We supply pool equipment to a large brand, and they want a cordless tracked pool cleaning robot to sell under their own name. It should scrub and vacuum the floor, walls and waterline of a family pool, then be lifted out by one person. They'd take 20,000 a year and they reopen the price every January. I need materials plus assembly at about €160, and I don't want to depend on a lot of expensive bought units that we can't bring down later.

It has to fit their carton: 420 x 420 x 280 mm at most, and 9 kg. They already stock a 29.4 V charger, so the system runs at 25.6 V nominal. We promise 1.2 hours at the full 100 W. It should drive at 10 m/min or better and pull 10 m³/h of water. The filter should hold 2.5 litres, which is up to 1 kg of wet leaves and sand, and stop grains of 0.2 mm. People must be able to empty it without tools and without touching the dirt.

It lives in chlorinated or salt water down to 3 m, IP68, and lies in the sun between runs. When someone hauls it out full of water, the handle sees 130 N. A 12 mm test finger must not reach the moving parts of the pump, even with the filter out. One button has to stop everything, also when the software hangs. Processes and suppliers are up to you.

The designer's answer:

## What the pool asks

At 3 m the water presses with 30 kPa on every seal and wall of whatever stays dry. The 130 N lift runs from the handle through the whole hull. On a wall the robot should weigh almost nothing, so 8 kg of mass needs nearly 8 litres of displacement, with the air high and the weight low.

The tracks work hardest in a turn on dry deck. Scrub takes about 0.7 × 78 N × 0.208 m / 4 = 2.8 N m. Over 325 mm between track centres that is 9 N per track, or 0.7 N m at a wheel. A brush driven from the same wheel adds about 1.4 N m. I want 4 N m.

## Where dirt, water and electronics go

| Choice | Option | Result |
|---|---|---|
| Filter | on top of the electronics, round the pump | 2.5 L on the 174 cm² of box top left round the pump needs 144 mm; with box (119) and handle (34) that is 297 mm, over the 280 limit |
| | **beside the electronics, over its own inlet** | 250 mm high in all |
| Motors | each in its own pod | three more wet cables, sealed at both ends |
| | **all three in one sealed box** | one gasket, three shaft exits, two connectors |
| Brush | own motors | two more at 350 g bring 8.0 kg to 8.7 before housings and seals, and add cost |
| | **geared to the track wheels** | two moulded gears |

The €160 settles the last two. The order along the floor is brush, inlet, wiper. Water enters a 160 × 25 mm slot, crosses the basket's mesh, flows round the box and leaves upward through the pump.

## One ring gear for track and brush

Each driven wheel carries an internal ring of 85 teeth, module 1.5. An 18-tooth pinion drives it, and an 18-tooth brush gear runs in the same ring.

- **Speed:** 110 rpm × 18/85 = 23.3 rpm. One turn moves 32 track pitches of 14.86 mm, which gives 11.1 m/min.
- **Torque:** 1 N m × 4.72 × 0.85 = 4 N m, against 2.1 needed. The motor bridge limits a jam to 8 N m.
- **Teeth at a jam:** 8 N m / 63.75 mm = 125 N. On 7.2 mm of shared face, 125 / (7.2 × 1.5 × 0.31) = 37 MPa, which acetal bears briefly.
- **Output shaft at a jam:** 133 N × 24.6 mm overhang / 50 mm³ = 65 MPa in bending at the bearing; 1.7 N m on the 5.5 mm square under the pinion gives about 50 MPa in shear. 316 bears both. The 688 bearing sees about 240 N, below its static rating of some 600 N.

The wheels run on HDPE bushings on fixed chassis stubs, so the sealed shafts carry only tooth load. One wheel mould serves all four corners; the ring idles in two of them. The TPU track is an endless belt moulded 1% short, with no tensioner. Hollow towers behind the idler stubs take its pull.

The brush blades reach 40 mm from an axis 37 mm above the floor, so they bend 3 mm. At 110 rpm they sweep at 0.43 m/s while the robot moves at 0.18.

## Pump, heat and fingers

A 60 mm propeller of 53 mm pitch at 3,000 rpm would move about 26 m³/h without slip; 10 m³/h needs 39% of that. Its motor takes 80 W and gives 0.2 N m × 314 rad/s = 63 W. The other 17 W must leave a sealed plastic box, so the motor's face lies on an aluminium mount whose other end stands in the flow.

The widest opening in the outlet grille is about 11.5 mm. With the basket out, 18 bars under the duct leave at most about 11 mm. On its snap tongues alone the grille would pull off by hand and bare the propeller, so a screw through an ear on its rim holds it to the top cover.

## Keeping 3 m of water out

The box is PBT-GF30: a tub with 4 mm walls and a ribbed 3 mm cover. The tub's floor sees about 0.5 × 0.03 × 104² / 4² = 10 MPa. A 3 mm silicone cord in a 2.35 mm groove is squeezed by 22% under 16 screws. Each shaft passes two lip seals with grease between them. A relief valve vents a failing cell, and the box is leak-tested through its port.

Two foam floats of 0.49 L sit high and two steel plates lie low in the box. I estimate 3 to 4 N of weight in water. That has to be trimmed in a tank, since 100 g more makes 1 N more.

## Basket, lid and handle

The basket holds 138 cm² of side view × 22.9 cm, less the inlet socket: about 3.0 L. Its 180 micron mesh has about 270 cm² of window, nearly seven times the inlet. Four 3 mm vents in its lid let the air out; bare, they would pass grains 15 times the size to be stopped, so a patch of the same mesh is welded over each. A silicone flap keeps dirt in when the pump stops. The lid swings 176.5° and rests on the bumper; a folding bail lifts the basket out.

The handle bar is part of the top cover. At 130 N × 89 mm / 4, a U-section of 22 × 10 mm with 2.5 mm walls (about 760 mm⁴) sees 26 MPa; ASA yields near 45. Six screws take the load to the shell and six more to the chassis, 22 N each if shared evenly, or 65 N if the rear pair by the handle takes it all. Flaps over the drains open as the robot hangs, and the water runs out.

## Materials and processes

At 20,000 a year moulds pay for nearly everything. Walls get draft, and side holes are grouped so that a few slides form them.

| Pieces | Material | Process |
|---|---|---|
| Chassis, bumper, side plates, wheel covers, duct, tray | ABS | injection moulded |
| Shell, top cover, grip, grille, lid, latch | ASA, for the sun | injection moulded |
| Wheels, gears, rollers, centre bracket | acetal | injection moulded |
| Axle bushings and discs, brush bushes | HDPE | injection moulded |
| Tracks; brush sleeves, wiper, toothed flaps | TPU; TPE | injection moulded |
| Box, cover, drive housings | PBT-GF30 | moulded; housing seats bored |
| Basket and lid; bail, impeller | PP; PP-GF30 | injection moulded |
| Drain and inlet flaps; gasket, button | silicone | injection moulded; pressed |
| Brush drums | PVC tube | sawn |
| Output and brush shafts | 316 | turned from bar |
| Pump mount | aluminium 6061 | turned, hard anodised |
| Ballast; floats | steel; foam | stamped; expanded in a mould |

Bought: two 36 mm planetary gear motors, the brushless pump motor, a 25.6 V 5 Ah battery, bearings, seals, connectors, magnets, a relief valve and screws.

## Leads

Only two leads enter the box: an M12 for button, lights and water electrodes, and an M8 for charging. They differ, so they can't be swapped. No cable crosses a moving joint. The button's magnet works a potted Hall switch, which clears a hardware latch that cuts all three motor bridges.

## Building it and opening it up

1. Build both drives, fill the box, close it and test it with air.
2. Fit rollers, bumper and brushes to the chassis.
3. Lower the box in; the drive noses drop into saddles that set the gear distance. Fit the pinions.
4. Add the basket, plug in the leads and screw the shell down.
5. Fit wheels, then tracks, then wheel covers.

The propeller is reached by undoing the grille's screw and pulling the grille off, so clearing it takes a screwdriver. The battery is deep inside: tracks, all four wheels and the shell come off before the box lifts out, and both drives leave the box before the battery does.

## Check against the brief

| Target | Verdict |
|---|---|
| 420 × 420 × 280 mm | met: about 373 × 365 × 250, over fitted tracks, wheel covers and charging cap |
| 9 kg | met: 8.0 kg |
| 25.6 V, 29.4 V charger, 1.2 h at 100 W | met when new: seven cells in series charge at 29.4 V, and 128 Wh / 100 W = 1.28 h; missed once 6% of the capacity is gone, so cells of higher capacity must go in unless the promise covers new batteries only |
| 10 m/min | met: 11.1 at rated motor speed |
| 10 m³/h | to be tested; about a tenth may leak past the basket through seams |
| Walls and waterline | to be tested; at 0.7 friction the jet alone holds 4 N only from about 14.5 m³/h, and 1.9 N at 10, so suction under the belly must help. Its force has to be worked out before release, also at the waterline, where the floats leave the water; if it falls short, the pump must grow |
| 2.5 L, 1 kg | met: 3.0 L; with the basket also full of water the bail sees 40 N × 243 mm / 4 × 6 mm / 630 mm⁴ = 23 MPa, and PP-GF30 bears over 40 |
| Stop grains of 0.2 mm | missed in part: the mesh is 180 micron, over the air vents too, but the seams round the basket let some grains by; the one round the inlet socket is nearly 0.4 mm wide. Before release soft seals must close them. What presses those seals has to be worked out, as the empty basket floats, only two pairs of magnets and two tongues hold its lid shut, and the robot's own lid leaves both 0.3 mm of play. Whether air still escapes through wet mesh has to be tested |
| Emptying without tools or touching dirt | met: latch, lid and bail |
| 3 m, IP68 | to be tested |
| Chlorine, salt, sun | to be tested |
| 130 N lift | to be tested; bar at 26 MPa |
| 12 mm finger | met: at most about 11.5 mm open in the grille and 11 mm under the duct, and the grille comes off only with a screwdriver |
| Stop button | to be tested; the latch works without software |
| 20,000 a year | not shown: moulded pieces, few machined ones, but 80 robots and 320 wheels on each of 250 days; mould cycles and assembly time have to be worked out |
| €160 | not costed; one ring gear for track and brush, one sealed box and one wheel mould serve it. The dear bought units are three motors and the battery; whether their prices can come down isn't shown until each has quotes from two suppliers |

The model doesn't have the soft seals yet.

Three more points stay open. A strip of about 18 mm between the brush halves is scrubbed only on a neighbouring pass; we have to ask the buyer if that is enough. The track can't be retensioned if it creeps; its lasting pull has to be tested, and the idler stubs made adjustable if it slips. The battery is slow to replace, and who would do it is also a question for the buyer.

design.py (build123d, millimetres) builds the pieces and their assembly, and ends with product, the parts list, where each made piece names the folder of its shop programs. Its other words: bodies: what moves as one, the first standing still; joins: how the copies of a body hold; joints: a tree, each at 0 in the pose drawn; after: joints that move first; holds_by: the pair that keeps a setting, or hand, or load; stops: copies that meet at the end of a range; couples: gears, screws, belts and cables; rolls: how it runs on the floor; springs: their two ends; cables: drawn only; order: each copy with the way it comes from, and how far; show: about six seconds of the product at work; comes_out: pulls right out; along: threaded on before the wire is fixed; yearly: how many are made in a year; spec: the ratings, loads, sizes and flows of such a product; drives: what moves each axis; tools: tool points with their payload. Part 1 of 3:

FILE: design.py
"""Cordless tracked pool cleaner. x runs across it and the floor is z = 0. The lid faces -y; it drives toward +y, brush first."""

import functools
import math

from build123d import *


# ---- Moulding
DRAFT = 1.0
RIB_DRAFT = 0.6  # of ribs and core pins
WALL = 2.5  # covers
TUB_WALL = 3.0
GAP = 0.3  # seams between covers
CORNER = 4  # of pieces that are cut from sheet
PILOT = {2.2: 1.7, 2.9: 2.3, 3.5: 2.7, 4.2: 3.3}  # cored holes for thread-forming screws
CLEAR = {2.2: 2.5, 2.9: 3.3, 3.5: 3.9, 4.2: 4.6}
BOSS = {2.2: 4.8, 2.9: 6.2, 3.5: 7.5, 4.2: 8.6}
SIDES = (1, -1)

# ---- Running gear; heights of the pieces on the flanks count outward from the chassis wall
AXLE_Y = 104
WALL_X = 142.5
WHEEL_R = 73.5
WHEEL_SPAN = (2.5, 34)
WHEEL_WEB = (13, 16.5)
WHEEL_SLOTS = 32
BELT = 4.3  # at its middle line the wheel's slots have the pitch of the straight runs
TRACK_RIB = 4.5
# The belt is moulded 1% short, with one pitch all round, and pulls with about 35 N; it is drawn unstretched
TRACK_R = WHEEL_R - 0.8
TRACK_Y = AXLE_Y - 1.1
TRACK_LUG = 4
AXLE_Z = TRACK_R + BELT + TRACK_RIB
TRACK_SPAN = (2, 38)
RUN_RIBS = 14  # on each straight run
JOURNAL = 25
JOURNAL_PLAY = 0.25
STUB_D = 20
STUB_L = 28
EAR_D = 32  # the chassis wall rises round each axle
AXLE_RIBS = 8  # before and behind each axle
DISC_T = 3
COVER_FACE = 40
COVER_TURN = {-1: 176, 1: 6}  # idler and driven wheel
PETALS = 5
PETAL_DEPTH = 7.5
PLATE_HALF = 71.5
PLATE_RIM = 17
PLATE_POSTS = (30, 62, 132)  # heights; the lower two are screwed

# ---- Gears: the pinions of motor and brush run in the ring inside each driven wheel
MODULE = 1.5
RING_TEETH = 85
PINION_TEETH = 18
BACKLASH = 0.3
GEAR_SPAN = (4.2, 12.2)
MESH_R = MODULE * (RING_TEETH - PINION_TEETH) / 2
RATIO = RING_TEETH / PINION_TEETH
MOTOR_ANGLE = 183  # about the driven axle
BRUSH_ANGLE = -62

# ---- Brush, in two halves
DRUM_D = 30
DRUM_BORE = 24
DRUM_SPAN = (8, 132)
PLUG_FLANGE = 2
PLUG_DEPTH = 10
PLUG_HUB = 6
SLEEVE_R = 18
SLEEVE_BORE = 29.2  # stretched onto the drum
BLADE_R = 40  # the blades bend 3 against the floor
BLADES = 8
HEX = 8
TIP_D = 6
PLUG_SEAT = 7
SHAFT_SPAN = (0.5, 153.5)
GEAR_HUB = 13
BUSH_D = 18
BUSH_FLAT = 17.2
BUSH_SEAT = 1.5
BRACKET_W = 11
BRACKET_REACH = 33
BRACKET_SCREWS = (11, 21)

# ---- Chassis and bumper
SPLIT = 85  # the shell meets the chassis
NOSE_R = 75
NOSE_RIM = 3.5  # the rims beside lid and bumper stand proud
FLOOR = 14
BAY_Y = 85
BAY_TOP = 79.5
BUMPER_HALF = 131
BUMPER_FOOT = 26
BUMPER_TOP = 84.8
BUMPER_RIB = 81
WINDOW_X = (15, 111)
WINDOW_TOP = 62
FLAP_SEAT = ((-163, 52), (-152.5, 36))  # knee and foot of the slotted wall behind each toothed flap
SEAT_PLUGS = [(x, 57.5) for x in (-40, -14, 14, 40)]
TOOTH_TIP = (-170.8, 53)
TOOTH_PITCH = 16.5
TOOTH_COUNT = 6
BUMPER_SCREWS = [(s * x, y, z) for s in SIDES for x, y, z in ((136.3, -171, 78), (122, -141, 31))]
GUIDE_D = 15
GUIDE_AT = (-176.3, 69)
GUIDE_X = ((24, 1), (101.5, -1))  # place, and the side of its screw
UNDER_D = 22
UNDER_Z = 19.5
UNDER_AT = ((-77, -135, -1), (0, -135, -1), (77, -135, -1), (122, 25, -1), (-122, 25, 1))
ROLLER_W = 11.5
PIN_D = 3
PIVOT_PRESS = PIN_D - 0.08
PIVOT_RUN = PIN_D + 0.25
PIN_SPAN = (-10.5, 16)
PIN_FLAT = 6
PIN_EYE = 13
INLET = (160, 25)
INLET_Y = -80
CHIMNEY = (83, -102, -64.4)  # the basket's socket over the inlet: half width, front, back
SPIGOT_TOP = 33.5
BASKET_GUIDES = (-AXLE_Y - AXLE_RIBS, -81)
GUIDE_RIB = 2.6
TOWER_X = 124  # inner face of the hollow tower behind each idler's axle
TOWER_WALL = 2.4
TOWER_VENT = (2, (137.5, -88))  # lets the air out of its roof
WIPER_Y = -113
WIPER_HALF = 110
WIPER_SIDE = 120
WIPER_END = -48
WIPER_PLUGS = [(x, WIPER_Y + 7) for x in (-100, -60, -20, 20, 60, 100)] + [(s * 113, y) for s in SIDES for y in (-85, -56)]
PLUG_D = 4
FLAP = (168, 38, 1.5)
FLAP_PLUGS = (-66, -22, 22, 66)
FLAP_HINGE = 18  # from the opening's middle to the plugs
DRAIN_Y = (0, 50)
WALL_RIBS = (-66, -10)
SHELL_SCREWS = [(s * 146.2, y) for s in SIDES for y in (-128, 20, 140)]

# ---- Skin. Side views are tangent arcs: radius, and the angle above level at which the arc ends
CROWN = ((NOSE_R, 20), (138, 60), (340, 112))
BACK = ((600, 3.3), (55, 42), (620, 58))
NOSE_Y = AXLE_Y + NOSE_R
FLANK_X = 138.3
LID_HALF = 131
LEDGE_X = 126
LEDGE_JOIN = 165  # above this height the ledge reaches out to the flank
SEAM_Y = -38.5
COVER_END = 80
# the two valleys: angle on the crown, centre panel's half width and depth, valley's inner and outer edge and depth, lean of the outer flank
VALLEY = (
    (18, 90, -1.2, 91.5, 92.5, -1, 1.5),
    (26, 85.5, 0.3, 87.3, 88, 0.9, 1.4),
    (37, 76.5, 1, 80, 82, 3.5, 1.35),
    (50, 69, 1.5, 73, 76.5, 6, 1.45),
    (62, 62.5, 1.8, 66.5, 71.5, 7, 1.55),
    (68, 59.5, 2, 63.5, 68.5, 7, 1.55),
    (74, 56.5, 2, 60.5, 65, 7, 1.5),
    (80, 51, 2.5, 54.5, 58.5, 9, 1.15),
    (85, 44, 3, 47.5, 52, 10, 0.95),
    (91.7, 36, 3, 39, 46, 12, 0.7),
)
# the hood that rises into the handle: y, half width and height of its edge, rise of its middle, wall measured upright
HOOD = (
    (-52, 88, 209.7, 0.2, 2.6),
    (-32, 87, 216.8, 0.4, 2.6),
    (-12, 86, 223, 0.9, 2.6),
    (8, 85, 228.5, 1.8, 2.6),
    (28, 84, 233, 3.2, 2.6),
    (48, 83, 236.4, 5, 2.5),
    (68, 82.5, 238.6, 6.6, 2.5),
    (88, 82, 237, 7, 2.6),
    (108, 82, 223, 5.5, 3.4),
    (128, 82, 200.5, 3, 3.8),
)
HOOD_LEAN = 0.45
HANDLE_Y = (66.5, 88)
HANDLE_HALF = 50
FINGER_HALF = 44
GRIP_UNDER = 234.3
GRIP_WALL = 2.8
GRIP_RIBS = (-38, -25, 0, 25, 38)
GRIP_SCREWS = [(s * 12, 77) for s in SIDES]
WELL_Z = 210
PUMP_Y = 7
GRILLE_R = 34
GRILLE_SEAT = 222.6
GRILLE_TILT = 8.5
VANE_FOOT = 215
GRILLE_TONGUE = dict(width=14, slot=1.5, root=217, barb=0.45)  # one on each side of the grille's skirt
GRILLE_SCREW = (-16.3, -21.1, 220.4)  # under its head
GRILLE_EAR = 8
OUTLET_R = 30
VENT_AT = (-39, 21)
COVER_SCREWS = [(s * x, y, z) for s in SIDES for x, y, z in ((122, -26, 205), (122, 30, 214), (70, 86, 217))]
FLOAT_AT = (102, 36, 205)
FLOAT_SCREWS = (-46, -12)
KNOB_X = 103
KNOB_Y = 60
BUTTON_D = 27
BUTTON_SEAT = 225
CUP_EARS = (21, (30, 150, 270))
SOCKET_SEAT = 229.5
SOCKET_BARREL = 16  # M16 x 1.5
SOCKET_FLAT = 15.2  # keeps it from turning with the cap
TAB_AT = (30, 90)
TAB_T = 2
TAB_SOCKET = 6
TAB_CUP = 15
DECK_LIGHT = (11, 8)
HANDLE_LIGHT = (6.5, 8)
HANDLE_LIGHT_Z = 234.6

# ---- Lid, latch and basket
HINGE = (-171.8, 107)
LID_OPEN = 176.5  # its edge is then 7 over the floor, which takes a push on it
POCKET_HALF = 55.5
POCKET_FRONT = (41, -81)
POCKET_FLOOR = 190.5
LATCH_LIP = (-54.5, -58.5)  # at its ends and in its middle
LATCH_WALL = -50
LATCH_PIVOT = (-45, 200.5)
LATCH_TAIL = 10.9  # radius about the pivot
LATCH_OPEN = 15
HOOK_X = 24
CATCH = (-36, 192)
SPRING_Y = -41.8
SPRING_L = 16
SPRING_D = 4.5
SPRING_WIRE = 0.5
BASKET_HALF = 118
BASKET_WALL = 2
BASKET_Z = (21, 174)
BASKET_BACK = -41
BASKET_FRONT = ((-116, 21), (-118, 39), (-143.5, 52), (-150, 135))
BASKET_RIM = ((-160, 125), (-128, 157), (-100, 174))
BASKET_LID = 2.2
BASKET_VENTS = (3, [(s * 90, y) for s in SIDES for y in (-94, -50)])  # let the air out from above the mesh
BRIDGE_X = 60  # the lid's two tongues go under bridges of the basket
BRIDGE_Y = (-156, -151.8)
TONGUE = 24
BAIL_PIVOT = (-98, 166.5)
BAIL_X = (119, 123.8)
BAIL_BAR = (36, 48)  # from the pivot
BAIL_T = 5
BAIL_ARM = 7
BAIL_PRESS = PIN_D - 0.02  # glass-filled, it bears less stretch than the covers
CHIMNEY_TOP = 39
CHIMNEY_FLARE = 4.2
MAGNET = (6, 3)
MAGNET_AT = (BASKET_HALF - 5, -50.5)
MESH_T = 0.3

# ---- Sealed box and what it holds
BOX_X = 104
BOX_Y = (-30.5, 82)
BOX_Z = (19.5, 116)
BOX_WALL = 4
BOX_R = 7
BOX_LID = 3
CORD = 3
GROOVE = (3.8, 2.35)
BOX_SCREWS = [(x, y) for x in (-92, -46, 0, 46, 92) for y in (BOX_Y[0] - 6.5, BOX_Y[1] + 6.5)] + [(s * (BOX_X + 6.5), y) for s in SIDES for y in (-14, 22, 56)]
BOX_FEET = [(s * 125, y) for s in SIDES for y in (-18, 72)]
FOOT_Z = 27
MOTOR_X = 98
MOTOR_PCD = 28
SPIGOT_D = 42
RING_SEAT = (23, 1.2, 4.6)  # for a 42 x 2.5 O-ring: radius, depth of the lead-in, depth
COLLAR_X = 114.5
HOUSING_PCD = 63
HOUSING_PLATE = 5.4
HOUSING_NOSE = 44
NOSE_D = 20.2
BEARING = (8, 16, 5)
BEARING_Z = 26
BEARING_SEAT = 16.01  # H7
SEAL = (8, 16, 5)
SEAL_Z = 33
SHAFT_D = 8
SEAL_TRACK = 7.94  # the bearing passes over it freely
SHAFT_FLAT = 7
SQUARE = 5.5
SQUARE_D = 7.4  # passes the seals' lips without touching
OUTPUT = dict(start=3, socket=23, bore=20.7, screw=12, cone=43.3, square=44.8, end=52.6)
SOCKET_D = 16
NECK_D = 10
RELIEF = (0.8, 0.2)
PUMP_FACE = 154
PUMP_EAR = 35
PUMP_PILOT = 22
MOUNT = dict(d=52, flange=3, boss=24, seals=8, top=19, bore=10)  # heights count from the pump motor's face
DOME = (92, 62, 167)
IMPELLER_Z = 186
IMPELLER_R = 30
IMPELLER_H = 17
DUCT_Z = 183
DUCT_EAR = 41
GUARD_BARS = 18
LEAD_AT = (62, 20)
LEADS = {1: dict(mate=12, barrel=16, pitch=1.5, face=10, nut=19, plug=36), -1: dict(mate=8, barrel=10, pitch=0.75, face=8, nut=12, plug=27)}  # M12 to the button, M8 to the charging socket
VALVE_AT = (66, -10)
VALVE_D = 12
BATTERY = (131, 67, 38)
BATTERY_Y = 9.4
BATTERY_PLAY = 0.7  # each way
TRAY_Y = (-22, 30)
TRAY_Z = 65
TRAY_FOOT = 31
TRAY_SCREWS = [(s * 78, y) for s in SIDES for y in (-12, 20)]
BOARD = (144, 52, 1.6)
BOARD_R = 3
BOARD_HOLE = 3.2
BOARD_Z = 75
BOARD_HOLES = [(x, y) for x in (-62, 0, 62) for y in (-21, 21)]
PLUGS = dict(battery=(-44, -19), pump=(-14, -20), charger=(-66, 0), button=(46, -20), motor=(36, 20))
BALLAST = (170, 26, 5)
BALLAST_HOLE = 5
BALLAST_AT = (61, 33)
BALLAST_SCREWS = (-55, 55)

BOX_FLOOR = BOX_Z[0] + BOX_WALL
BOARD_Y = sum(TRAY_Y) / 2
WINDOW_MID = sum(WINDOW_X) / 2


# ---- Plain forms that the pieces are built from
def tan(degrees):
    return math.tan(math.radians(degrees))


def polar(radius, degrees, centre=(0, 0)):
    return centre[0] + radius * math.cos(math.radians(degrees)), centre[1] + radius * math.sin(math.radians(degrees))


def spot(axis, uv, w):
    """A point given across an axis, (x, y), (y, z) or (x, z), and along it."""
    return Vector({"z": (uv[0], uv[1], w), "x": (w, uv[0], uv[1]), "y": (uv[0], w, uv[1])}[axis])


def ring_of(points, radius=0):
    wire = Wire.make_polygon(points)
    return Face(wire).fillet_2d(radius, wire.vertices()).outer_wire() if radius else wire


def peg(d, start, end, at=(0, 0), axis="z", draft=DRAFT):
    """A round boss or core pin, d across at its start, which narrows by the draft toward its end."""
    plane, length = Plane(spot(axis, at, start), z_dir=spot(axis, (0, 0), end - start)), abs(end - start)
    return Solid.make_cone(d / 2, d / 2 - length * tan(draft), length, plane) if draft else Solid.make_cylinder(d / 2, length, plane)


def hole(d, start, end, at=(0, 0), axis="z"):
    return peg(d, start, end, at, axis, 0)


def pilot(size, mouth, end, at=(0, 0), axis="z"):
    """The cored hole of a thread-forming screw."""
    return peg(PILOT[size] + 0.1, mouth, end, at, axis, RIB_DRAFT)


def waisted(d, half, axis="z"):
    """A bore that two core pins form; d is where they meet."""
    return [peg(d, 0, s * half, axis=axis, draft=-RIB_DRAFT) for s in SIDES]


def block(u, v, start, end, axis="z", r=0, draft=DRAFT):
    """A pad, rib or pocket that spans u and v at its start and narrows by the draft toward its end."""
    (u0, u1), (v0, v1), wires = sorted(u), sorted(v), []
    for w, k in ((start, 0), (end, abs(end - start) * tan(draft))):
        corners = (u0 + k, v0 + k), (u1 - k, v0 + k), (u1 - k, v1 - k), (u0 + k, v1 - k)
        wires.append(ring_of([spot(axis, p, w) for p in corners], r and r - k))
    return Solid.make_loft(wires, ruled=True)


def box(x, y, z):
    (x0, x1), (y0, y1), (z0, z1) = sorted(x), sorted(y), sorted(z)
    return Solid.make_box(x1 - x0, y1 - y0, z1 - z0, Plane((x0, y0, z0)))


def slab(points, start, end, axis="x", r=0):
    """An outline drawn straight along an axis."""
    return Solid.extrude(Face(ring_of([spot(axis, p, start) for p in points], r)), spot(axis, (0, 0), end - start))


def turned(*points):
    """An outline of radii and heights, revolved about z."""
    return Solid.revolve(Face(Wire.make_polygon([(r, 0, z) for r, z in points])), 360, Axis.Z)


def about(middle, width):
    return middle - width / 2, middle + width / 2


def mirrored(*solids):
    return [*solids, *(s.mirror(Plane.YZ) for s in solids)]


MOTOR_AT = polar(MESH_R, MOTOR_ANGLE, (AXLE_Y, AXLE_Z))
BRUSH_AT = polar(MESH_R, BRUSH_ANGLE, (AXLE_Y, AXLE_Z))


# ---- The skin
def on_arcs(arcs, angle, depth=0):
    """Distance from the middle and height of the point at that angle, depth under the skin."""
    y, z, last = NOSE_Y, SPLIT, 0
    for radius, end in arcs:
        centre = polar(-radius, last, (y, z))
        if angle <= end:
            return polar(radius - depth, angle, centre)
        (y, z), last = polar(radius, end, centre), end


def crown(angle, depth=0):
    y, z = on_arcs(CROWN, angle, depth)
    return -y, z


def under_arcs(arcs, way, depth, half):
    point = lambda angle: Vector(-half, way * on_arcs(arcs, angle, depth)[0], on_arcs(arcs, angle, depth)[1])
    ends = [0, *(end for _, end in arcs)]
    edges = [Edge.make_three_point_arc(point(a), point((a + b) / 2), point(b)) for a, b in zip(ends, ends[1:])]
    first, last = point(0), point(ends[-1])
    corners = [last, Vector(-half, -way * 200, last.Z), Vector(-half, -way * 200, SPLIT), first]
    return Solid.extrude(Face(Wire(edges + [Edge.make_line(a, b) for a, b in zip(corners, corners[1:])])), (2 * half, 0, 0))


@functools.cache
def crown_body(depth=0, half=150):
    return under_arcs(CROWN, -1, depth, half)


@functools.cache
def back_body(depth=0, half=160):
    return under_arcs(BACK, 1, depth, half)


@functools.cache
def valleys(wall=0):
    """What the sunken centre panel and its two valleys take from the crown."""
    wires = []
    for angle, panel, panel_depth, inner, outer, depth, lean in VALLEY:
        angle += 0.17 * wall * (angle == VALLEY[-1][0])
        half = [(panel - 0.5 * wall, panel_depth + wall), (inner - 0.5 * wall, depth + wall), (outer + 0.4 * wall, depth + wall), (outer + 0.4 * wall + 34 * lean, depth + wall - 34)]
        wires.append(Wire.make_polygon([(x, *crown(angle, d)) for x, d in half + [(-x, d) for x, d in half[::-1]]]))
    return Solid.make_loft(wires)


@functools.cache
def hood(wall=0):
    wires = []
    for y, half, z, rise, upright in HOOD:
        half, z, foot = half - 0.65 * wall, z - upright * wall / WALL, 30
        corners = [Vector(s * (half + drop * HOOD_LEAN), y, z - drop) for s, drop in ((1, 0), (1, foot), (-1, foot), (-1, 0))]
        top = Edge.make_three_point_arc(corners[-1], (0, y, z + rise), corners[0])
        wires.append(Wire([top, *(Edge.make_line(a, b) for a, b in zip(corners, corners[1:]))]))
    return Solid.make_loft(wires)


def stadium(radius, x):
    with BuildSketch(Plane(origin=(x, 0, AXLE_Z), x_dir=(0, 1, 0), z_dir=(1, 0, 0))) as outline:
        SlotCenterToCenter(2 * AXLE_Y, 2 * radius)
    return outline.sketch.face().outer_wire()


def between_flanks(half, draft):
    top = half - 170 * tan(draft)
    return slab([(-half, SPLIT), (half, SPLIT), (top, SPLIT + 170), (-top, SPLIT + 170)], -210, 210, "y")


def wheel_arches(wall):
    """The flanks swell out to the chassis' width behind the tracks."""
    foot, lean = FLANK_X - 4.6, 0.8
    radius = WHEEL_R + BELT + (WALL_X - foot) * lean - 1.3 * wall
    arch = Solid.make_loft([stadium(radius, foot), stadium(radius - 10 * lean, foot + 10)], ruled=True)
    return [a & between_flanks(WALL_X - wall, RIB_DRAFT) for a in mirrored(arch)]


def hand_well(wall=0):
    """The hollow under the handle."""
    return block(about(0, 2 * (HANDLE_HALF + 1 + wall)), (0, 170), WELL_Z - wall, 250, draft=-8)


def nose_rims(wall=0):
    """Their inner flanks lean by 15 degrees."""
    radius, foot, deep = NOSE_R - wall, LID_HALF + 0.5 + 0.8 * wall, NOSE_RIM + 1.5
    rim = turned((0, foot), (radius - deep, foot), (radius, foot + deep * tan(15)), (radius, 150), (0, 150))
    return mirrored((Plane((0, -AXLE_Y - NOSE_RIM, SPLIT), x_dir=(0, 1, 0), z_dir=(1, 0, 0)) * rim) & box((0, 150), (-200, -AXLE_Y), (FLOOR + wall, 160)))


@functools.cache
def shell_body(wall=0):
    side_view = crown_body(wall) & back_body(wall)
    with BuildPart() as body:
        add(side_view & between_flanks(FLANK_X - wall, DRAFT))
        if not wall:
            fillet([e for e in body.edges() if e.center().Z > SPLIT + 1 and abs(e.center().X) > LID_HALF], 3)
        add([arch & side_view for arch in wheel_arches(wall)])
        add([rim & (arch + between_flanks(FLANK_X - wall, DRAFT)) for rim, arch in zip(nose_rims(wall), wheel_arches(wall))])
        add(hand_well(wall), mode=Mode.SUBTRACT)
    return body.part


def cover_rebate(grow=0, wider=0):
    """Where lid and top cover lie in the shell."""
    half = LID_HALF + GAP + grow + wider
    return block((-half, half), (-220, COVER_END + GAP + grow), SPLIT - 1, 240, r=8 + grow, draft=0) - crown_body(WALL + 0.2 + grow)


def shell_opening():
    top = block((-LEDGE_X, LEDGE_X), (-220, COVER_END - 3), SPLIT - 1, 240, r=4, draft=0)
    tongue = block(about(0, 2 * HANDLE_HALF + 14), (30, 120), SPLIT - 2, WELL_Z + 0.01, draft=0)
    front = block(about(0, 2 * (LID_HALF + GAP)), (-220, HINGE[0] + 14), SPLIT - 1, 240, draft=0)
    return [top - tongue, front, hole(2 * OUTLET_R + 7.5, 150, 240, (0, PUMP_Y))]


def screw_cup(x, y, z, wall=0):
    return peg(BOSS[3.5] + 0.6 + 2 * wall, z - wall, 240, (x, y), draft=-DRAFT if not wall else -RIB_DRAFT)


def hinge_knuckle(x, foot):
    """A rib under the nose that carries a hinge pin."""
    return block(x, (-185, HINGE[0] + 7.7), 132, foot, draft=RIB_DRAFT)


def shell_notches(gap=GAP):
    """For the ears round the axles, and for the drive housings' noses."""
    rounds = [(EAR_D, (end * AXLE_Y, AXLE_Z)) for end in SIDES] + [(NOSE_D, MOTOR_AT)]
    return mirrored(*(hole(d + 2 * gap, WALL_X - 5, WALL_X + 1, at, "x") for d, at in rounds))


def tab_cup():
    """It is filled with resin round an electrode's tang and its lead."""
    return block(about(0, 7), about(0, 4.4), WELL_Z - TAB_CUP, WELL_Z - TAB_SOCKET, r=1)


def make_shell():
    with BuildPart() as room:
        add(shell_body(WALL))
        add(cover_rebate(2), mode=Mode.SUBTRACT)
        add(cover_rebate(2, WALL) & box((-150, 150), (-220, 220), (LEDGE_JOIN, 250)), mode=Mode.SUBTRACT)
    with BuildPart() as shell:
        add(shell_body())
        add(room.part, mode=Mode.SUBTRACT)
        add(cover_rebate(), mode=Mode.SUBTRACT)
        add(shell_opening(), mode=Mode.SUBTRACT)
        under_cover = shell_body(1) - cover_rebate(0.2)
        add([screw_cup(*p, 2) & under_cover for p in COVER_SCREWS])
        add([screw_cup(*p) for p in COVER_SCREWS], mode=Mode.SUBTRACT)
        add([hole(CLEAR[3.5], z - 3, z + 1, (x, y)) for x, y, z in COVER_SCREWS], mode=Mode.SUBTRACT)
        add(mirrored(hinge_knuckle((LID_HALF + GAP + 0.1, LID_HALF + 4.6), HINGE[1] - 8) & (crown_body(1) + nose_rims(1)[0])))
        add(mirrored(hole(PIVOT_PRESS, LID_HALF - 1, WALL_X + 1, HINGE, "x")), mode=Mode.SUBTRACT)
        for x, y in SHELL_SCREWS:  # lugs behind the wheels
            add(block((math.copysign(WALL_X - 2, x), x + math.copysign(5, x)), about(y, 11), SPLIT, SPLIT + 3, r=1.5))
            add(hole(CLEAR[3.5], SPLIT, SPLIT + 3, (x, y)), mode=Mode.SUBTRACT)
        add(shell_notches(), mode=Mode.SUBTRACT)
        with Locations(*((s * TAB_AT[0], TAB_AT[1]) for s in SIDES)):
            add(block(about(0, 10.4), about(0, 7.8), WELL_Z - 1, WELL_Z - TAB_CUP, r=2))
            add([block(about(0, 5.15), about(0, TAB_T + 0.05), WELL_Z, WELL_Z - TAB_SOCKET, draft=-RIB_DRAFT), tab_cup()], mode=Mode.SUBTRACT)
    return shell.part


def latch_pocket(wall=0):
    x, y = POCKET_FRONT

    def outline(z, grow):
        half = [(x + 0.6 * grow, y - grow), (POCKET_HALF + grow, -55 - 0.3 * grow), (POCKET_HALF + grow, -30)]
        return ring_of([(u, v, z) for u, v in half + [(-u, v) for u, v in half[::-1]]], 2 + grow)

    return Solid.make_loft([outline(POCKET_FLOOR - wall, wall - 0.4), outline(220, wall + 0.15)], ruled=True)


@functools.cache
def lid_body(wall=0):
    return crown_body(wall) - valleys(wall) - latch_pocket(wall)


def make_lid():
    with BuildPart() as lid:
        add(lid_body())
        add(lid_body(WALL), mode=Mode.SUBTRACT)
        add(block((-LID_HALF, LID_HALF), (-200, SEAM_Y - GAP), SPLIT + GAP, 230, draft=0), mode=Mode.INTERSECT)
        add(mirrored(hinge_knuckle((LEDGE_X - 0.2, LID_HALF - 0.2), SPLIT + GAP) & crown_body(1)))
        add(mirrored(box(about(HOOK_X, 13), (-46.5, -30), (POCKET_FLOOR - 4, POCKET_FLOOR + 1))), mode=Mode.SUBTRACT)  # the hooks pass
        add(peg(3.2, POCKET_FLOOR, POCKET_FLOOR + 3, (0, SPRING_Y), draft=5))
        add(mirrored(hole(PIVOT_RUN, LEDGE_X - 0.1, LID_HALF + 1, HINGE, "x"), hole(PIVOT_PRESS, POCKET_HALF - 2, POCKET_HALF + 4, LATCH_PIVOT, "x")), mode=Mode.SUBTRACT)
    return lid.part


LATCH_RIDGE, LATCH_END = (polar(LATCH_TAIL, angle, LATCH_PIVOT) for angle in (66, 57))
LATCH_RIM = 3.8


def on_latch(y, depth=0):
    """A point under the latch's leaning top."""
    return y, LATCH_RIDGE[1] - depth + (y - LATCH_RIDGE[0]) * tan(16)


def latch_bow(inset=0):
    """The lip is bowed in plan."""
    ends, middle = LATCH_LIP
    radius = POCKET_HALF**2 / (2 * (ends - middle))
    return peg(2 * (radius - inset), 200, 212, (0, middle + radius), draft=2)


def latch_hooks():
    return block(about(HOOK_X, 12), (-50, -25), 211, CATCH[1] - 6, draft=RIB_DRAFT)


def make_latch():
    half, (py, pz), (cy, cz), (back, _) = POCKET_HALF - 0.55, LATCH_PIVOT, CATCH, LATCH_END
    drop, reach, wall, plate = pz - POCKET_FLOOR, 2.8, LATCH_WALL, 2.6
    heel = polar(math.hypot(reach, drop), LATCH_OPEN - math.degrees(math.atan2(drop, reach)), LATCH_PIVOT)  # meets the pocket's floor when open
    with BuildPart() as latch:
        with BuildSketch(Plane.YZ):  # finger lip and the wall behind it
            Polygon(
                LATCH_END, LATCH_RIDGE, on_latch(-60), on_latch(-60, LATCH_RIM), on_latch(-52, LATCH_RIM), on_latch(-52, plate), on_latch(wall - 0.2, plate),
                (wall + 0.1, POCKET_FLOOR), (wall + 1.7, POCKET_FLOOR), on_latch(wall + 2, plate), on_latch(back - 0.1, plate), align=None,
            )
        extrude(amount=half + 1, both=True)
        add(latch_bow(1.8) & slab([on_latch(-60, plate), on_latch(-60, 6), on_latch(-51, 6), on_latch(-51, plate)], -60, 60), mode=Mode.SUBTRACT)  # leaves a rim for the fingertips
        add(box((-60, 60), (-70, -52), (200, 212)) - latch_bow(), mode=Mode.SUBTRACT)
        fillet([e for e in latch.edges() if abs(e.center().X) < 1 and e.center().Y < -57 and e.center().Z > 204], 1.2)
        cheek = slab([on_latch(back - 0.4, 1.5), on_latch(-53.6, 1.5), (-53.4, 198), (wall - 0.5, POCKET_FLOOR + 0.6), (py, POCKET_FLOOR + 0.6), heel], -half - 1, half + 1)
        add(mirrored(cheek & block((half - 3, half + 2), (-60, -35), 211, POCKET_FLOOR, draft=RIB_DRAFT)))
        add(block((-half, half), (-62, -35), 211, POCKET_FLOOR - 1, draft=RIB_DRAFT), mode=Mode.INTERSECT)
        add(mirrored(block((44.5, 47.5), (wall + 1, py + 3.5), 207.9, pz - 4, draft=RIB_DRAFT)))  # inner pin bearers
        hook = slab([(back - 3, 208), (back - 2.7, cz - 4.5), (cy - 0.5, cz - 4.5), (cy + 1.8, cz - 1), (cy + 1.5, cz + 1.3), (cy - 0.6, cz - 1), (back + 0.3, cz - 1.6), LATCH_END], 0, half)
        add(mirrored(hook & latch_hooks()))
        seat = POCKET_FLOOR + SPRING_L
        add([peg(5, 208.3, seat, (0, SPRING_Y)), peg(3.2, seat, seat - 2.5, (0, SPRING_Y), draft=5)])
        add(mirrored(hole(PIVOT_RUN, 41, half + 1, LATCH_PIVOT, "x")), mode=Mode.SUBTRACT)
    return latch.part


PIVOT = dict(length=16, head=4.6, high=1, knurl=2.6)


def pivot_outline():
    r, head, high, tip = PIN_D / 2, PIVOT["head"] / 2, PIVOT["high"], -PIVOT["length"]
    return [(0, tip), (r - 0.3, tip), (r, tip + 0.6), (r, 0), (head, 0), (head, high - 0.3), (head - 0.3, high), (0, high)]


def make_pivot_pin():
    """It is knurled under its head, which bears on z = 0."""
    with BuildPart() as pin:
        add(turned(*pivot_outline()))
    return pin.part


def grille_plane(height=0):
    return (Plane((0, PUMP_Y, GRILLE_SEAT)).rotated((GRILLE_TILT, 0, 0))).offset(height)


def above(plane, height=40):
    return plane * box((-60, 60), (-60, 60), (0, height))


def handle_gaps(wall=0):
    """Before and behind the handle the top cover is open down to the shell."""
    half = HANDLE_HALF - 3 + wall
    deck_end = slab([(20 - 1.3 * wall, 229), (44 - 1.3 * wall, 201), (80, 201), (80, 229)], -70, 70)
    front = block((-half, half), (0, HANDLE_Y[0] - 1.2 + wall), WELL_Z - 5, 228, draft=-DRAFT) & deck_end
    half = HANDLE_HALF + 2 + wall
    rear = Solid.make_loft([ring_of([(-x, y, z), (x, y, z), (x, 170, z), (-x, 170, z)]) for x, y, z in ((half - 5, HANDLE_Y[1] + 2 - wall, 185), (half + 7, HANDLE_Y[1] - 0.5 - wall, 250))], ruled=True)
    tail = slab([(110 - wall, 235), (130 - wall, 180), (170, 180), (170, 235)], -120, 120)
    return [front, rear, tail]


@functools.cache
def cover_body(wall=0):
    with BuildPart() as body:
        reach = 3 * bool(wall)
        add(crown_body(wall) & block(about(0, 2 * (LID_HALF + reach)), (-70 - reach, COVER_END + reach), 170 - reach, 240, r=7.7, draft=0))
        add(hood(wall))
        add(valleys(wall), mode=Mode.SUBTRACT)
        for gap in handle_gaps(wall):
            add(gap, mode=Mode.SUBTRACT)
        if not wall:  # the handle's round edges, and a leaning seat for the grille
            fillet([e for e in body.edges() if e.center().Z > GRIP_UNDER + 7 and abs(e.center().X) < 1], 3)
            add(peg(2 * GRILLE_R - 0.2, WELL_Z - 6, 235, (0, PUMP_Y)) - above(grille_plane()))
            add(peg(GRILLE_EAR + 0.8, WELL_Z - 6, 235, GRILLE_SCREW[:2]) - above(grille_plane()))
    return body.part


def finger_room(wall=0, span=(55, 100)):
    half, top = FINGER_HALF + wall, GRIP_UNDER + wall
    return slab([(-half - 0.7, 195), (half + 0.7, 195), (half, top), (-half, top)], *span, "y", r=6 + wall)


HANDLE_FACES = (HANDLE_Y[0] - 0.4, HANDLE_Y[1] + 0.5)


def handle_arch():
    """The opening for the fingers, with round edges. Both walls of the handle reach down to it, and make the bar 10 deep."""
    with BuildPart() as frame:
        add(box((-60, 60), HANDLE_FACES, (204, 250)))
        add(finger_room(0.6), mode=Mode.SUBTRACT)
        fillet([e for e in frame.edges().filter_by(Plane.XZ) if abs(e.center().X) < HANDLE_HALF and 205 < e.center().Z < 240], 1.8)
    return finger_room(2.3, (HANDLE_FACES[0] - 1.5, HANDLE_FACES[1] + 1.5)) - frame.part


def deck_light_plane():
    angle = 74.4
    return Plane((0, *crown(angle, 2))).rotated((90 - angle, 0, 0))


def handle_light_plane():
    return Plane((-HANDLE_HALF - HANDLE_LIGHT[0] / 2, HANDLE_Y[0] - 0.1, HANDLE_LIGHT_Z), x_dir=(1, 0, 0), z_dir=(0, -1, 0))


def cup_screws():
    return [polar(CUP_EARS[0], a, (KNOB_X, KNOB_Y)) for a in CUP_EARS[1]]


def float_screws():
    return [(s * FLOAT_AT[0], FLOAT_AT[1] + y) for s in SIDES for y in FLOAT_SCREWS]


CUP_EAR_Z = BUTTON_SEAT - 6.5
GRIP_BOSS_Z = GRIP_UNDER + 3.6


def air_vent():
    """Lets the air out as the robot sinks."""
    return [peg(3, 217, 230, VENT_AT), peg(6.5, 221, 230, VENT_AT, draft=-15)]


def make_top_cover():
    button, socket = (KNOB_X, KNOB_Y), (-KNOB_X, KNOB_Y)
    bosses = [(x, y, z, 3.5) for x, y, z in COVER_SCREWS] + [(x, y, FLOAT_AT[2], 3.5) for x, y in float_screws()]
    bosses += [(x, y, CUP_EAR_Z, 2.2) for x, y in cup_screws()] + [(x, y, GRIP_BOSS_Z, 2.2) for x, y in GRIP_SCREWS]
    with BuildPart() as cover:
        add(cover_body())
        add(cover_body(WALL), mode=Mode.SUBTRACT)
        add(box((-150, 150), (-90, SEAM_Y), (150, 250)), mode=Mode.SUBTRACT)
        add(box((-150, 150), (12, COVER_END), (150, WELL_Z + GAP)), mode=Mode.SUBTRACT)
        add((crown_body(-0.2) & back_body(-0.2) & box((-150, 150), (COVER_END, 170), (150, 250))) - hand_well(-GAP), mode=Mode.SUBTRACT)
        add(handle_arch(), mode=Mode.SUBTRACT)
        # throat of the outlet, with a boss for the grille's screw
        *ear, head = GRILLE_SCREW
        add(peg(2 * OUTLET_R + 5.2, 230, WELL_Z + GAP, (0, PUMP_Y)) - above(grille_plane(-1.5)))
        add(peg(BOSS[2.2] + 0.6, 230, WELL_Z + GAP, ear) - above(grille_plane(-1.5)))
        add([peg(2 * OUTLET_R, WELL_Z, 235, (0, PUMP_Y), draft=-RIB_DRAFT), pilot(2.2, head, head - 7.3, ear)], mode=Mode.SUBTRACT)
        # collar of the button, pad of the charging socket
        add([peg(BUTTON_D + 4.6, 227, 232.5, button, draft=3), peg(BUTTON_D + 5, 227, BUTTON_SEAT, button), peg(27.5, 227, SOCKET_SEAT, socket, draft=3), peg(25, 227, SOCKET_SEAT - 4, socket)])
        add([peg(BUTTON_D + 0.4, BUTTON_SEAT - 1, 240, button, draft=-DRAFT), Pos(socket) * flatted(SOCKET_BARREL + 0.3, SOCKET_FLAT + 0.3, 220, 240)], mode=Mode.SUBTRACT)
        roof, over_holes = (crown_body(depth) + hood(depth) for depth in (1, 1.7))
        add([peg(BOSS[size], z, 250, (x, y), draft=-RIB_DRAFT) & roof for x, y, z, size in bosses])
        add([pilot(size, z, z + 5 * size, (x, y)) & over_holes for x, y, z, size in bosses], mode=Mode.SUBTRACT)
        add([block(about(x, 1.4), (HANDLE_Y[0] + 1.6, HANDLE_Y[1] - 1.6), GRIP_UNDER + GRIP_WALL, 250, draft=-RIB_DRAFT) & roof for x in GRIP_RIBS])  # back the grip
        add(air_vent(), mode=Mode.SUBTRACT)
        cy, cz = CATCH
        striker = slab([(cy, cz), (cy + 2.2, cz + 2.4), (cy + 2.7, 212), (cy - 0.3, 212)], 0, 60)
        add(mirrored(striker & block(about(HOOK_X, 14), (-45, -25), 213, cz - 1, draft=RIB_DRAFT)))
        add(deck_light_plane() * box(about(0, DECK_LIGHT[0]), (-8, DECK_LIGHT[1] / 2), (-4, 2)), mode=Mode.SUBTRACT)
        add(handle_light_plane() * box((-HANDLE_LIGHT[0] / 2, 4), about(0, HANDLE_LIGHT[1]), (-7, 0.6)), mode=Mode.SUBTRACT)
    return cover.part


def make_handle_grip():
    """It lines the opening between the handle's walls."""
    with BuildPart() as grip:
        add(finger_room(GRIP_WALL))
        add(finger_room(), mode=Mode.SUBTRACT)
        add(block((-60, 60), (HANDLE_Y[0] + 2, HANDLE_Y[1] - 1.85), WELL_Z + GAP, 245, draft=1.9), mode=Mode.INTERSECT)
        for at in GRIP_SCREWS:
            add(peg(8.4, GRIP_UNDER + 1, GRIP_BOSS_Z, at))
            add([peg(4.9, GRIP_UNDER - 1, GRIP_UNDER + 2, at), hole(CLEAR[2.2], GRIP_UNDER, GRIP_BOSS_Z, at)], mode=Mode.SUBTRACT)
    return grip.part


def grille_slots():
    """They free the tongue on the +x side of the grille's skirt."""
    t = GRILLE_TONGUE
    return [block(about(PUMP_Y + s * (t["width"] + t["slot"]) / 2, t["slot"]), (WELL_Z - 4, t["root"]), OUTLET_R + 1, OUTLET_R - 4, "x", r=0.6) for s in SIDES]


def make_grille():
    """Two tongues snap under the throat, and a screw keeps hands from pulling it off. The barbs slope both ways, so without the screw it comes off to clear the impeller."""
    centre, bore, rim, vane = (0, PUMP_Y), OUTLET_R - 2, 4.6, 2
    low, crest = WELL_Z + GAP, OUTLET_R + GRILLE_TONGUE["barb"]
    *ear, head = GRILLE_SCREW
    with BuildPart() as vanes:
        for radius in (19, 6.5):
            add(peg(2 * radius + vane, VANE_FOOT, 235, centre) - peg(2 * radius - vane, VANE_FOOT, 235, centre, draft=-DRAFT))
        with Locations(centre), PolarLocations(0, 6, 30):
            add(block((6.3, bore + 1), about(0, vane + 0.2), VANE_FOOT, 235, draft=RIB_DRAFT))
        pointer = lambda z, size: ring_of([(-size, PUMP_Y - bore - 0.5, z), (size, PUMP_Y - bore - 0.5, z), (0, PUMP_Y - bore + 1.4 * size, z)])
        add(Solid.make_loft([pointer(VANE_FOOT, 4.8), pointer(235, 4.4)], ruled=True))
        add(above(grille_plane(rim - 0.3)), mode=Mode.SUBTRACT)
    with BuildPart() as grille:
        add(grille_plane() * turned((0, 0), (GRILLE_R - 0.8, 0), (GRILLE_R - 0.8, 1.2), (GRILLE_R - 2, rim), (0, rim)))
        fillet(grille.faces().sort_by(Axis.Z)[-1].edges(), 2)
        add(peg(GRILLE_EAR, WELL_Z, 235, ear) & above(grille_plane(), 4.4))
        skirt = turned((0, low - 3), (OUTLET_R - 0.7, low - 3), (OUTLET_R - 0.2, low - 2), (OUTLET_R, 232), (0, 232))
        barbs = turned((0, low - 3), (OUTLET_R - 0.5, low - 3), (crest, low - 1), (crest, low - 0.6), (crest - 1, low + 0.2), (0, low + 0.2))
        add(Pos(centre) * skirt - above(grille_plane(1)))
        add(Pos(centre) * (barbs & box((-GRILLE_R, GRILLE_R), about(0, GRILLE_TONGUE["width"] + GRILLE_TONGUE["slot"]), (200, 232))))
        add(mirrored(*grille_slots()), mode=Mode.SUBTRACT)
        add([peg(4.9, head, 240, ear, draft=-DRAFT), hole(CLEAR[2.2], head - 5, head + 1, ear)], mode=Mode.SUBTRACT)
        add(peg(2 * bore, VANE_FOOT, 240, centre, draft=-DRAFT), mode=Mode.SUBTRACT)
        add(peg(2 * bore, VANE_FOOT, 200, centre, draft=-DRAFT), mode=Mode.SUBTRACT)
        add(vanes.part)
    return grille.part


# ---- Chassis and bumper
def tub_side_view(wall=0, half=WALL_X):
    with BuildPart() as tub:
        with BuildSketch(Plane.YZ):
            with Locations((0, SPLIT)):
                SlotCenterToCenter(2 * AXLE_Y, 2 * (NOSE_R - wall))
            with Locations((0, FLOOR + wall)):
                Rectangle(400, SPLIT - FLOOR - wall, align=(Align.CENTER, Align.MIN), mode=Mode.INTERSECT)
        extrude(amount=half, both=True)
    return tub.part


@functools.cache
def tub_body(wall=0):
    return tub_side_view(wall) + [rim & box((-WALL_X, WALL_X), (-200, 0), (FLOOR, SPLIT)) for rim in nose_rims(wall)]


def brush_bay(wall=0):
    bay = slab([(BAY_Y - wall, 5), (BAY_Y + 1 - wall, 56 + 0.4 * wall), (104 - 0.4 * wall, BAY_TOP + wall), (200, BAY_TOP + wall), (200, 5)], -150, 150)
    return bay if wall else bay & block(about(0, 2 * WALL_X - 4.8), (0, 220), 4, 80, draft=RIB_DRAFT)


def tub_room(wall=TUB_WALL):
    return (tub_body(wall) & block(about(0, 2 * (WALL_X - 0.87 * wall)), (-220, 220), SPLIT, FLOOR, draft=RIB_DRAFT)) - brush_bay(wall)


def bumper_opening(gap=0):
    y = -AXLE_Y - math.sqrt(NOSE_R**2 - (SPLIT - BUMPER_FOOT) ** 2)
    seam = slab([(y - 60, BUMPER_FOOT - 20 + gap), (y + 9, BUMPER_FOOT + 3 + gap), (y + 12, SPLIT + 9), (y - 60, SPLIT + 9)], -150, 150)
    return seam & block(about(0, 2 * (BUMPER_HALF + GAP - gap)), (-230, 0), SPLIT + 10, 0, draft=RIB_DRAFT)


def facing(point, way, x_dir=None):
    """A place whose z points along way."""
    return Plane(point, x_dir=x_dir, z_dir=way).location


def guide_places():
    """Each pin lies along x, with its eye toward +x and its screw's head toward +z."""
    return [facing((s * x, *GUIDE_AT), (0, -1, 0), (s * eye, 0, 0)) for s in SIDES for x, eye in GUIDE_X]


def under_places():
    return [facing((x, y, UNDER_Z), (0, 0, -1), (eye, 0, 0)) for x, y, eye in UNDER_AT]


PIN_T = 0.4 * PIN_D


def pin_seat_pad():
    start, end = PIN_SPAN
    with BuildPart() as pad:
        add(block((start - 2.2, PIN_EYE), about(0, 7.4), 6, -PIN_D / 2 - 1.9))
        add(block((PIN_EYE - 8.5, end + 2.6), about(0, 11), 6, -PIN_D / 2 - 1.2, r=2))
        add(peg(BOSS[2.2], 0, -6, (PIN_EYE, 0)))
    return pad.part


def roller_arch(roller_d, wall=0):
    """The room of a roller or, with a wall, the hood that shuts it off from the pump."""
    r = roller_d / 2 + 1.1 + wall
    arch = hole(2 * r, -20, 20, axis="x") + block((-20, 20), (-r, r), 0, 9, draft=-DRAFT)
    return arch & block(about(0, ROLLER_W + 2 + 2.2 * wall), (-30, 30), 9, -r - 1)


def pin_seat_pocket(roller_d):
    start, end = PIN_SPAN
    with BuildPart() as pocket:
        add(roller_arch(roller_d))
        add(block((start - 0.5, PIN_EYE - 3), about(0, PIN_D + 0.5), 9, -PIN_D / 2))
        add(block((PIN_EYE - 6.6, PIN_EYE - 2.6), about(0, 7), 9, -PIN_D / 2, r=1))
        add(block((PIN_EYE - 6.6, end + 0.6), about(0, 7), 9, -PIN_T / 2, r=1))
        add(pilot(2.2, 0, -7, (PIN_EYE, 0)))
    return pocket.part


def bracket_place():
    """The foot's screws run along z, up into the roof of the brush bay."""
    return facing((0, *BRUSH_AT), (0, 0, -1), (0, 1, 0))


def axle_stub():
    with BuildPart() as stub:
        add(peg(BOSS[4.2], -1, STUB_L - 0.3, draft=RIB_DRAFT))
        with PolarLocations(0, 2, 0, 180):
            add(block(about(0, STUB_D), about(0, 3), -1, STUB_L - 6, draft=RIB_DRAFT))
    return stub.part


def flank(side, y, z, turn=0, x=WALL_X):
    """A place on the right (1) or left (-1) flank; z points outward, x lies turn degrees above +y."""
    return facing((side * x, y, z), (side, 0, 0), (0, *polar(1, turn)))


def inside_wall(z):
    return WALL_X - 0.87 * TUB_WALL - (SPLIT - z) * tan(RIB_DRAFT)


def inlet():
    return block(about(0, INLET[0]), about(INLET_Y, INLET[1]), FLOOR, SPIGOT_TOP + 1, r=2)


def saddle():
    """The drive housing's nose lies in it, which sets the pinion's distance from the axle."""
    (y, z), width = MOTOR_AT, NOSE_D + 0.2
    slot = block(about(WALL_X, 14), about(y, width), z - 0.4, SPLIT + 1, draft=-RIB_DRAFT)
    mouth = block(about(WALL_X, 12), about(y, width), SPLIT - 1.5, SPLIT + 1, draft=-25)
    return slot + mouth + hole(width, WALL_X - 7, WALL_X + 7, (y, z - 0.4), "x")


def inlet_spigot():
    """It plugs into the basket, with a lead-in all round."""
    half, front, back = CHIMNEY
    with BuildPart() as spigot:
        add(block(about(0, 2 * half - 0.6), (front + 0.3, back - 0.3), FLOOR + 2, SPIGOT_TOP, r=4))
        top = spigot.faces().sort_by(Axis.Z)[-1]
        chamfer(top.edges(), 1.5, 3, reference=top)
        add(block(about(0, INLET[0] - 2), (front + 2.8, INLET_Y - INLET[1] / 2 - 2.3), SPIGOT_TOP, FLOOR + TUB_WALL, r=1), mode=Mode.SUBTRACT)
    return spigot.part


GUIDE_FOOT = FLOOR + TUB_WALL - 1


def guide_slope():
    foot, side = GUIDE_FOOT, BASKET_HALF - 1.7
    return slab([(side, foot), (side + 0.7, 55), (WALL_X - 8, SPLIT - 2), (WALL_X - 2, SPLIT - 2), (WALL_X - 2, foot)], -120, -60, "y")


def basket_guides():
    """Sloping ribs lead the basket to the spigot."""
    foot, front = GUIDE_FOOT, BASKET_FRONT[0][0] - 1
    along = slab([(front, foot), (front - 1.3, 31), (front - 9, 38), (front - 10.5, 38), (front - 11, foot)], 0, 60)
    ribs = [guide_slope() & block((100, 150), about(y, GUIDE_RIB), foot, SPLIT, draft=0.5) for y in BASKET_GUIDES]
    return mirrored(*ribs, along & block(about(40, 2.2), (-140, -110), foot, 40, draft=RIB_DRAFT))


def axle_towers(wall=0):
    """Each closes two guides to a tube, which bears the twist of the track's pull on an idler's axle. With a wall it is the hollow, which opens downward."""
    (front, back), grow = BASKET_GUIDES, GUIDE_RIB / 2 - wall
    plan = block((TOWER_X + wall, WALL_X - wall), (front - grow, back + grow), GUIDE_FOOT - wall, SPLIT, r=wall and 2, draft=RIB_DRAFT if wall else 0.5)
    return mirrored(plan & Pos(0.55 * wall, 0, -wall) * guide_slope())


def drain_slots():
    return [box(about(x, 34), about(y + k, 6), (FLOOR - 1, FLOOR + 4)) for y in DRAIN_Y for x in (-60, -20, 20, 60) for k in (-9, 0, 9)]

def make_chassis():
    floor_top = FLOOR + TUB_WALL
    inside = tub_body(1)
    with BuildPart() as chassis:
        add(tub_body())
        add([brush_bay(), tub_room()], mode=Mode.SUBTRACT)
        add(bumper_opening(), mode=Mode.SUBTRACT)
        # floor: inlet throat, drains, rails and guides for the basket
        add([inlet_spigot(), *basket_guides()])
        add(axle_towers())
        add(inlet(), mode=Mode.SUBTRACT)
        add(drain_slots(), mode=Mode.SUBTRACT)
        plugs = WIPER_PLUGS + [(x, y - FLAP_HINGE) for y in DRAIN_Y for x in FLAP_PLUGS]
        add([hole(PLUG_D + 0.1, FLOOR - 1, floor_top + 1, at) for at in plugs], mode=Mode.SUBTRACT)
        add(mirrored(*(block((90, WALL_X - 2), about(y, 2), floor_top - 1, BASKET_Z[0]) for y in (-95, -66))))
        add(mirrored(*(block((WALL_X - 7, WALL_X - 2.7), about(y, 2.6), floor_top - 1, SPLIT + 4, draft=0.5) for y in WALL_RIBS)))  # locate the shell
        add(mirrored(*(block((WALL_X - 7, WALL_X - 2), about(y, 2.5), floor_top - 1, SPLIT - 1, draft=0.5) for y in WALL_RIBS)))
        # bosses for box, bumper and brush bracket
        for at in BOX_FEET:
            add(peg(BOSS[4.2], floor_top - 1, FOOT_Z, at))
            add(pilot(4.2, FOOT_Z, floor_top - 1, at), mode=Mode.SUBTRACT)
        for x, y, z in BUMPER_SCREWS:
            add(peg(BOSS[2.9] + 0.4, z, FLOOR, (x, y), draft=-RIB_DRAFT) & inside)
            if abs(x) > BUMPER_HALF:
                add(block((x, math.copysign(WALL_X - 1, x)), about(y, 5.5), z, FLOOR, draft=-RIB_DRAFT) & inside)
            add(pilot(2.9, z, z - 25, (x, y)) & tub_body(1.8), mode=Mode.SUBTRACT)
        y, z = BRUSH_AT
        for k in BRACKET_SCREWS:
            add(peg(BOSS[2.9] + 0.6, BAY_TOP + 1, z + BRACKET_REACH, (0, y + k)))
            add(pilot(2.9, z + BRACKET_REACH, BAY_TOP, (0, y + k)), mode=Mode.SUBTRACT)
        add([(place * pin_seat_pad()) & inside for place in under_places()])
        add([(place * roller_arch(UNDER_D, 1.9)) & inside for place in under_places()])
        add([place * pin_seat_pocket(UNDER_D) for place in under_places()], mode=Mode.SUBTRACT)
        # flanks: axle stubs, bush seats, saddles of the drives, screw bosses of the shell
        with Locations(*(flank(s, end * AXLE_Y, AXLE_Z) for s in SIDES for end in SIDES)):
            add(axle_stub())
        wall = slab([(inside_wall(70), 70), (WALL_X, 70), (WALL_X, 100), (inside_wall(100), 100)], -200, 200, "y")
        for end in SIDES:
            at = end * AXLE_Y, AXLE_Z
            add(mirrored(hole(EAR_D, WALL_X - 5, WALL_X, at, "x") & wall & box((0, 150), (-200, 200), (SPLIT - 1, 100))))
            add(mirrored(*(block((WALL_X - 8, WALL_X - 1), about(at[0] + k, 2.6), floor_top - 1 if end < 0 else BAY_TOP - 8, SPLIT + 7, draft=0.5) - brush_bay(1) for k in (-AXLE_RIBS, AXLE_RIBS))))
            add(mirrored(pilot(4.2, WALL_X + STUB_L, WALL_X, at, "x")), mode=Mode.SUBTRACT)
        add([*axle_towers(TOWER_WALL), *mirrored(hole(TOWER_VENT[0], AXLE_Z - 3, SPLIT, TOWER_VENT[1]))], mode=Mode.SUBTRACT)
        add(mirrored(peg(BUSH_D + 6, WALL_X - 1, WALL_X + BUSH_SEAT, BRUSH_AT, "x")))
        add([flank(s, *BRUSH_AT) * flatted(BUSH_D, BUSH_FLAT, -5, 3) for s in SIDES], mode=Mode.SUBTRACT)
        add(mirrored(saddle()), mode=Mode.SUBTRACT)
        add(mirrored(*(hole(CLEAR[3.5], WALL_X - 5, WALL_X + 1, (0, z), "x") for z in PLATE_POSTS[:2])), mode=Mode.SUBTRACT)
        for x, y in SHELL_SCREWS:
            side = math.copysign(1, x)
            add(block(about(y, BOSS[3.5] - 0.5), (SPLIT - 13, SPLIT + 2), side * (WALL_X - 1), x + side * 3.6, "x") & box((-160, 160), (-200, 200), (0, SPLIT)))
            add(pilot(3.5, SPLIT, SPLIT - 11, (x, y)), mode=Mode.SUBTRACT)
    return chassis.part


def bumper_windows(wall=0):
    """The recesses of the toothed flaps; their sills fall outward, as the flaps swing."""
    (y0, z0), (y1, z1) = FLAP_SEAT
    foot = y1 + 1.35 * wall, z1 - 0.25 * wall
    side_view = slab([(y0 + wall, 70), (y0 + wall, z0 + 0.3 * wall), foot, polar(40, 217, foot), (-190, 70)], 0, 130)
    return mirrored(side_view & block((WINDOW_X[0] - 0.8 * wall, WINDOW_X[1] + 0.8 * wall), (5, WINDOW_TOP + 0.8 * wall), -140, -190, "y", draft=-0.5))


def bumper_drains():
    """Slots behind the flaps, and the holes of their plugs."""
    (y0, z0), (y1, z1) = FLAP_SEAT
    slots = [block(about(WINDOW_MID + k * TOOTH_PITCH, TOOTH_PITCH - 3), (z1 + 3, z0 - 2), y0 - 1, y1 + 4, "y", r=1.5) for k in range(-2, 3)]
    return mirrored(*slots, *(hole(PLUG_D + 0.1, y0 - 1, y0 + TUB_WALL + 1, (WINDOW_MID + x, z), "y") for x, z in SEAT_PLUGS))


def make_bumper():
    inside = tub_side_view(1)
    with BuildPart() as bumper:
        add(tub_side_view() - tub_side_view(TUB_WALL, 150))
        add(bumper_opening(0.2), mode=Mode.INTERSECT)
        add(slab([(-181, BUMPER_TOP), (-178.1, BUMPER_TOP), (-174, BUMPER_RIB + 0.3), (-174, SPLIT + 2), (-181, SPLIT + 2)], -150, 150), mode=Mode.SUBTRACT)  # the lid's edge swings past
        add([(place * pin_seat_pad()) & inside for place in guide_places()])
        add(block((-120, 120), (BUMPER_RIB - 2.3, BUMPER_RIB), -177, -167.5, "y"))  # stiffens the edge that bears the open lid
        add([back & inside for back in [*bumper_windows(TUB_WALL), *(place * roller_arch(GUIDE_D, 2) for place in guide_places())]])
        add([*bumper_windows(), *bumper_drains()], mode=Mode.SUBTRACT)
        add([place * pin_seat_pocket(GUIDE_D) for place in guide_places()], mode=Mode.SUBTRACT)
        for x, y, z in BUMPER_SCREWS:  # slotted ears
            side, grow = math.copysign(1, x), (y + 182) * tan(RIB_DRAFT)
            ear = block((side * 116, x + side * (3 + grow)), (z - grow, z + 3 + grow), -182, y + 4.5, "y", draft=RIB_DRAFT)
            add(ear & (tub_side_view(1, BUMPER_HALF - 0.3) + tub_side_view(TUB_WALL + 0.3)))
            add([hole(CLEAR[2.9], z - 1, z + 4, (x, y)), box(about(x, CLEAR[2.9]), (y, y + 6), (z - 1, z + 4))], mode=Mode.SUBTRACT)
    return bumper.part


def make_roller(d):
    with BuildPart() as roller:
        Cylinder(d / 2, ROLLER_W - 2.5)
        fillet(roller.edges().filter_by(GeomType.CIRCLE), 2.2)
        add([peg(d - 4.8, s * 5, s * 1.3, draft=2) for s in SIDES], mode=Mode.SUBTRACT)  # cored to a web
        add([peg(7.4, 0, s * ROLLER_W / 2, draft=2) for s in SIDES])
        add(waisted(PIN_D + 0.22, 8), mode=Mode.SUBTRACT)
    return roller.part


def make_guide_roller():
    return make_roller(GUIDE_D)


def make_underside_roller():
    return make_roller(UNDER_D)


def make_roller_pin():
    start, end = PIN_SPAN
    neck = end - PIN_FLAT
    with BuildPart() as pin:
        add(peg(PIN_D, neck - 1.2 * PIN_D, neck, axis="x", draft=-22))
        add(hole(1.96 * PIN_D + 0.2, neck, end, axis="x"))
        add(slab([(neck - 1.2 * PIN_D, -PIN_D / 2), (neck, -PIN_T / 2), (end, -PIN_T / 2), (end, PIN_T / 2), (neck, PIN_T / 2), (neck - 1.2 * PIN_D, PIN_D / 2)], -0.98 * PIN_D, 0.98 * PIN_D, "y"), mode=Mode.INTERSECT)
        add(hole(PIN_D, start, neck - 1.2 * PIN_D, axis="x"))
        add(hole(CLEAR[2.2], -2, 2, (PIN_EYE, 0)), mode=Mode.SUBTRACT)
    return pin.part


def pull_plug():
    """Pulled through a 3 mm wall, it holds by its barb."""
    r = PLUG_D / 2
    return turned((0, -0.5), (r, -0.5), (r, TUB_WALL), (r + 0.5, TUB_WALL + 0.1), (r + 0.5, TUB_WALL + 0.5), (r - 0.4, TUB_WALL + 1.8), (0, TUB_WALL + 1.8))


def make_wiper():
    """Its flange lies under the floor at z = 0."""
    drop, pitch = FLOOR - 0.3, 2 * WIPER_HALF / 6
    with BuildPart() as wiper:
        add(block(about(0, 2 * WIPER_SIDE + 2), (WIPER_Y - 1, WIPER_END), 0, -2))
        add(box(about(0, 2 * WIPER_SIDE - 24), (WIPER_Y + 12, 0), (-3, 1)), mode=Mode.SUBTRACT)
        slits = [0, 1.5, 4, 1.5, 4, 1.5, 0]
        add([block((-WIPER_HALF + k * pitch + slits[k] / 2, -WIPER_HALF + (k + 1) * pitch - slits[k + 1] / 2), about(WIPER_Y, 1.8), -1, -drop) for k in range(6)])
        add(mirrored(*(block(about(WIPER_SIDE, 1.8), y, -1, -drop) for y in ((WIPER_Y - 0.9, -85), (-83.5, WIPER_END - 0.1)))))
        with Locations(*WIPER_PLUGS):
            add(pull_plug())
    return wiper.part


def make_flap():
    """Non-return flap; its plugs stand on the x axis."""
    length, width, thick = FLAP
    with BuildPart() as flap:
        add(block(about(0, length), (-4.5, width - 4.5), 0, -thick, r=3))
        with Locations(*((x, 0) for x in FLAP_PLUGS)):
            add(pull_plug())
    return flap.part


FLAP_FOOT = (FLAP_SEAT[1][0] - 0.4, FLAP_SEAT[1][1] + 0.6)
FLAP_NORMAL = 213
TOOTH_HEEL = polar(4, FLAP_NORMAL, FLAP_FOOT)
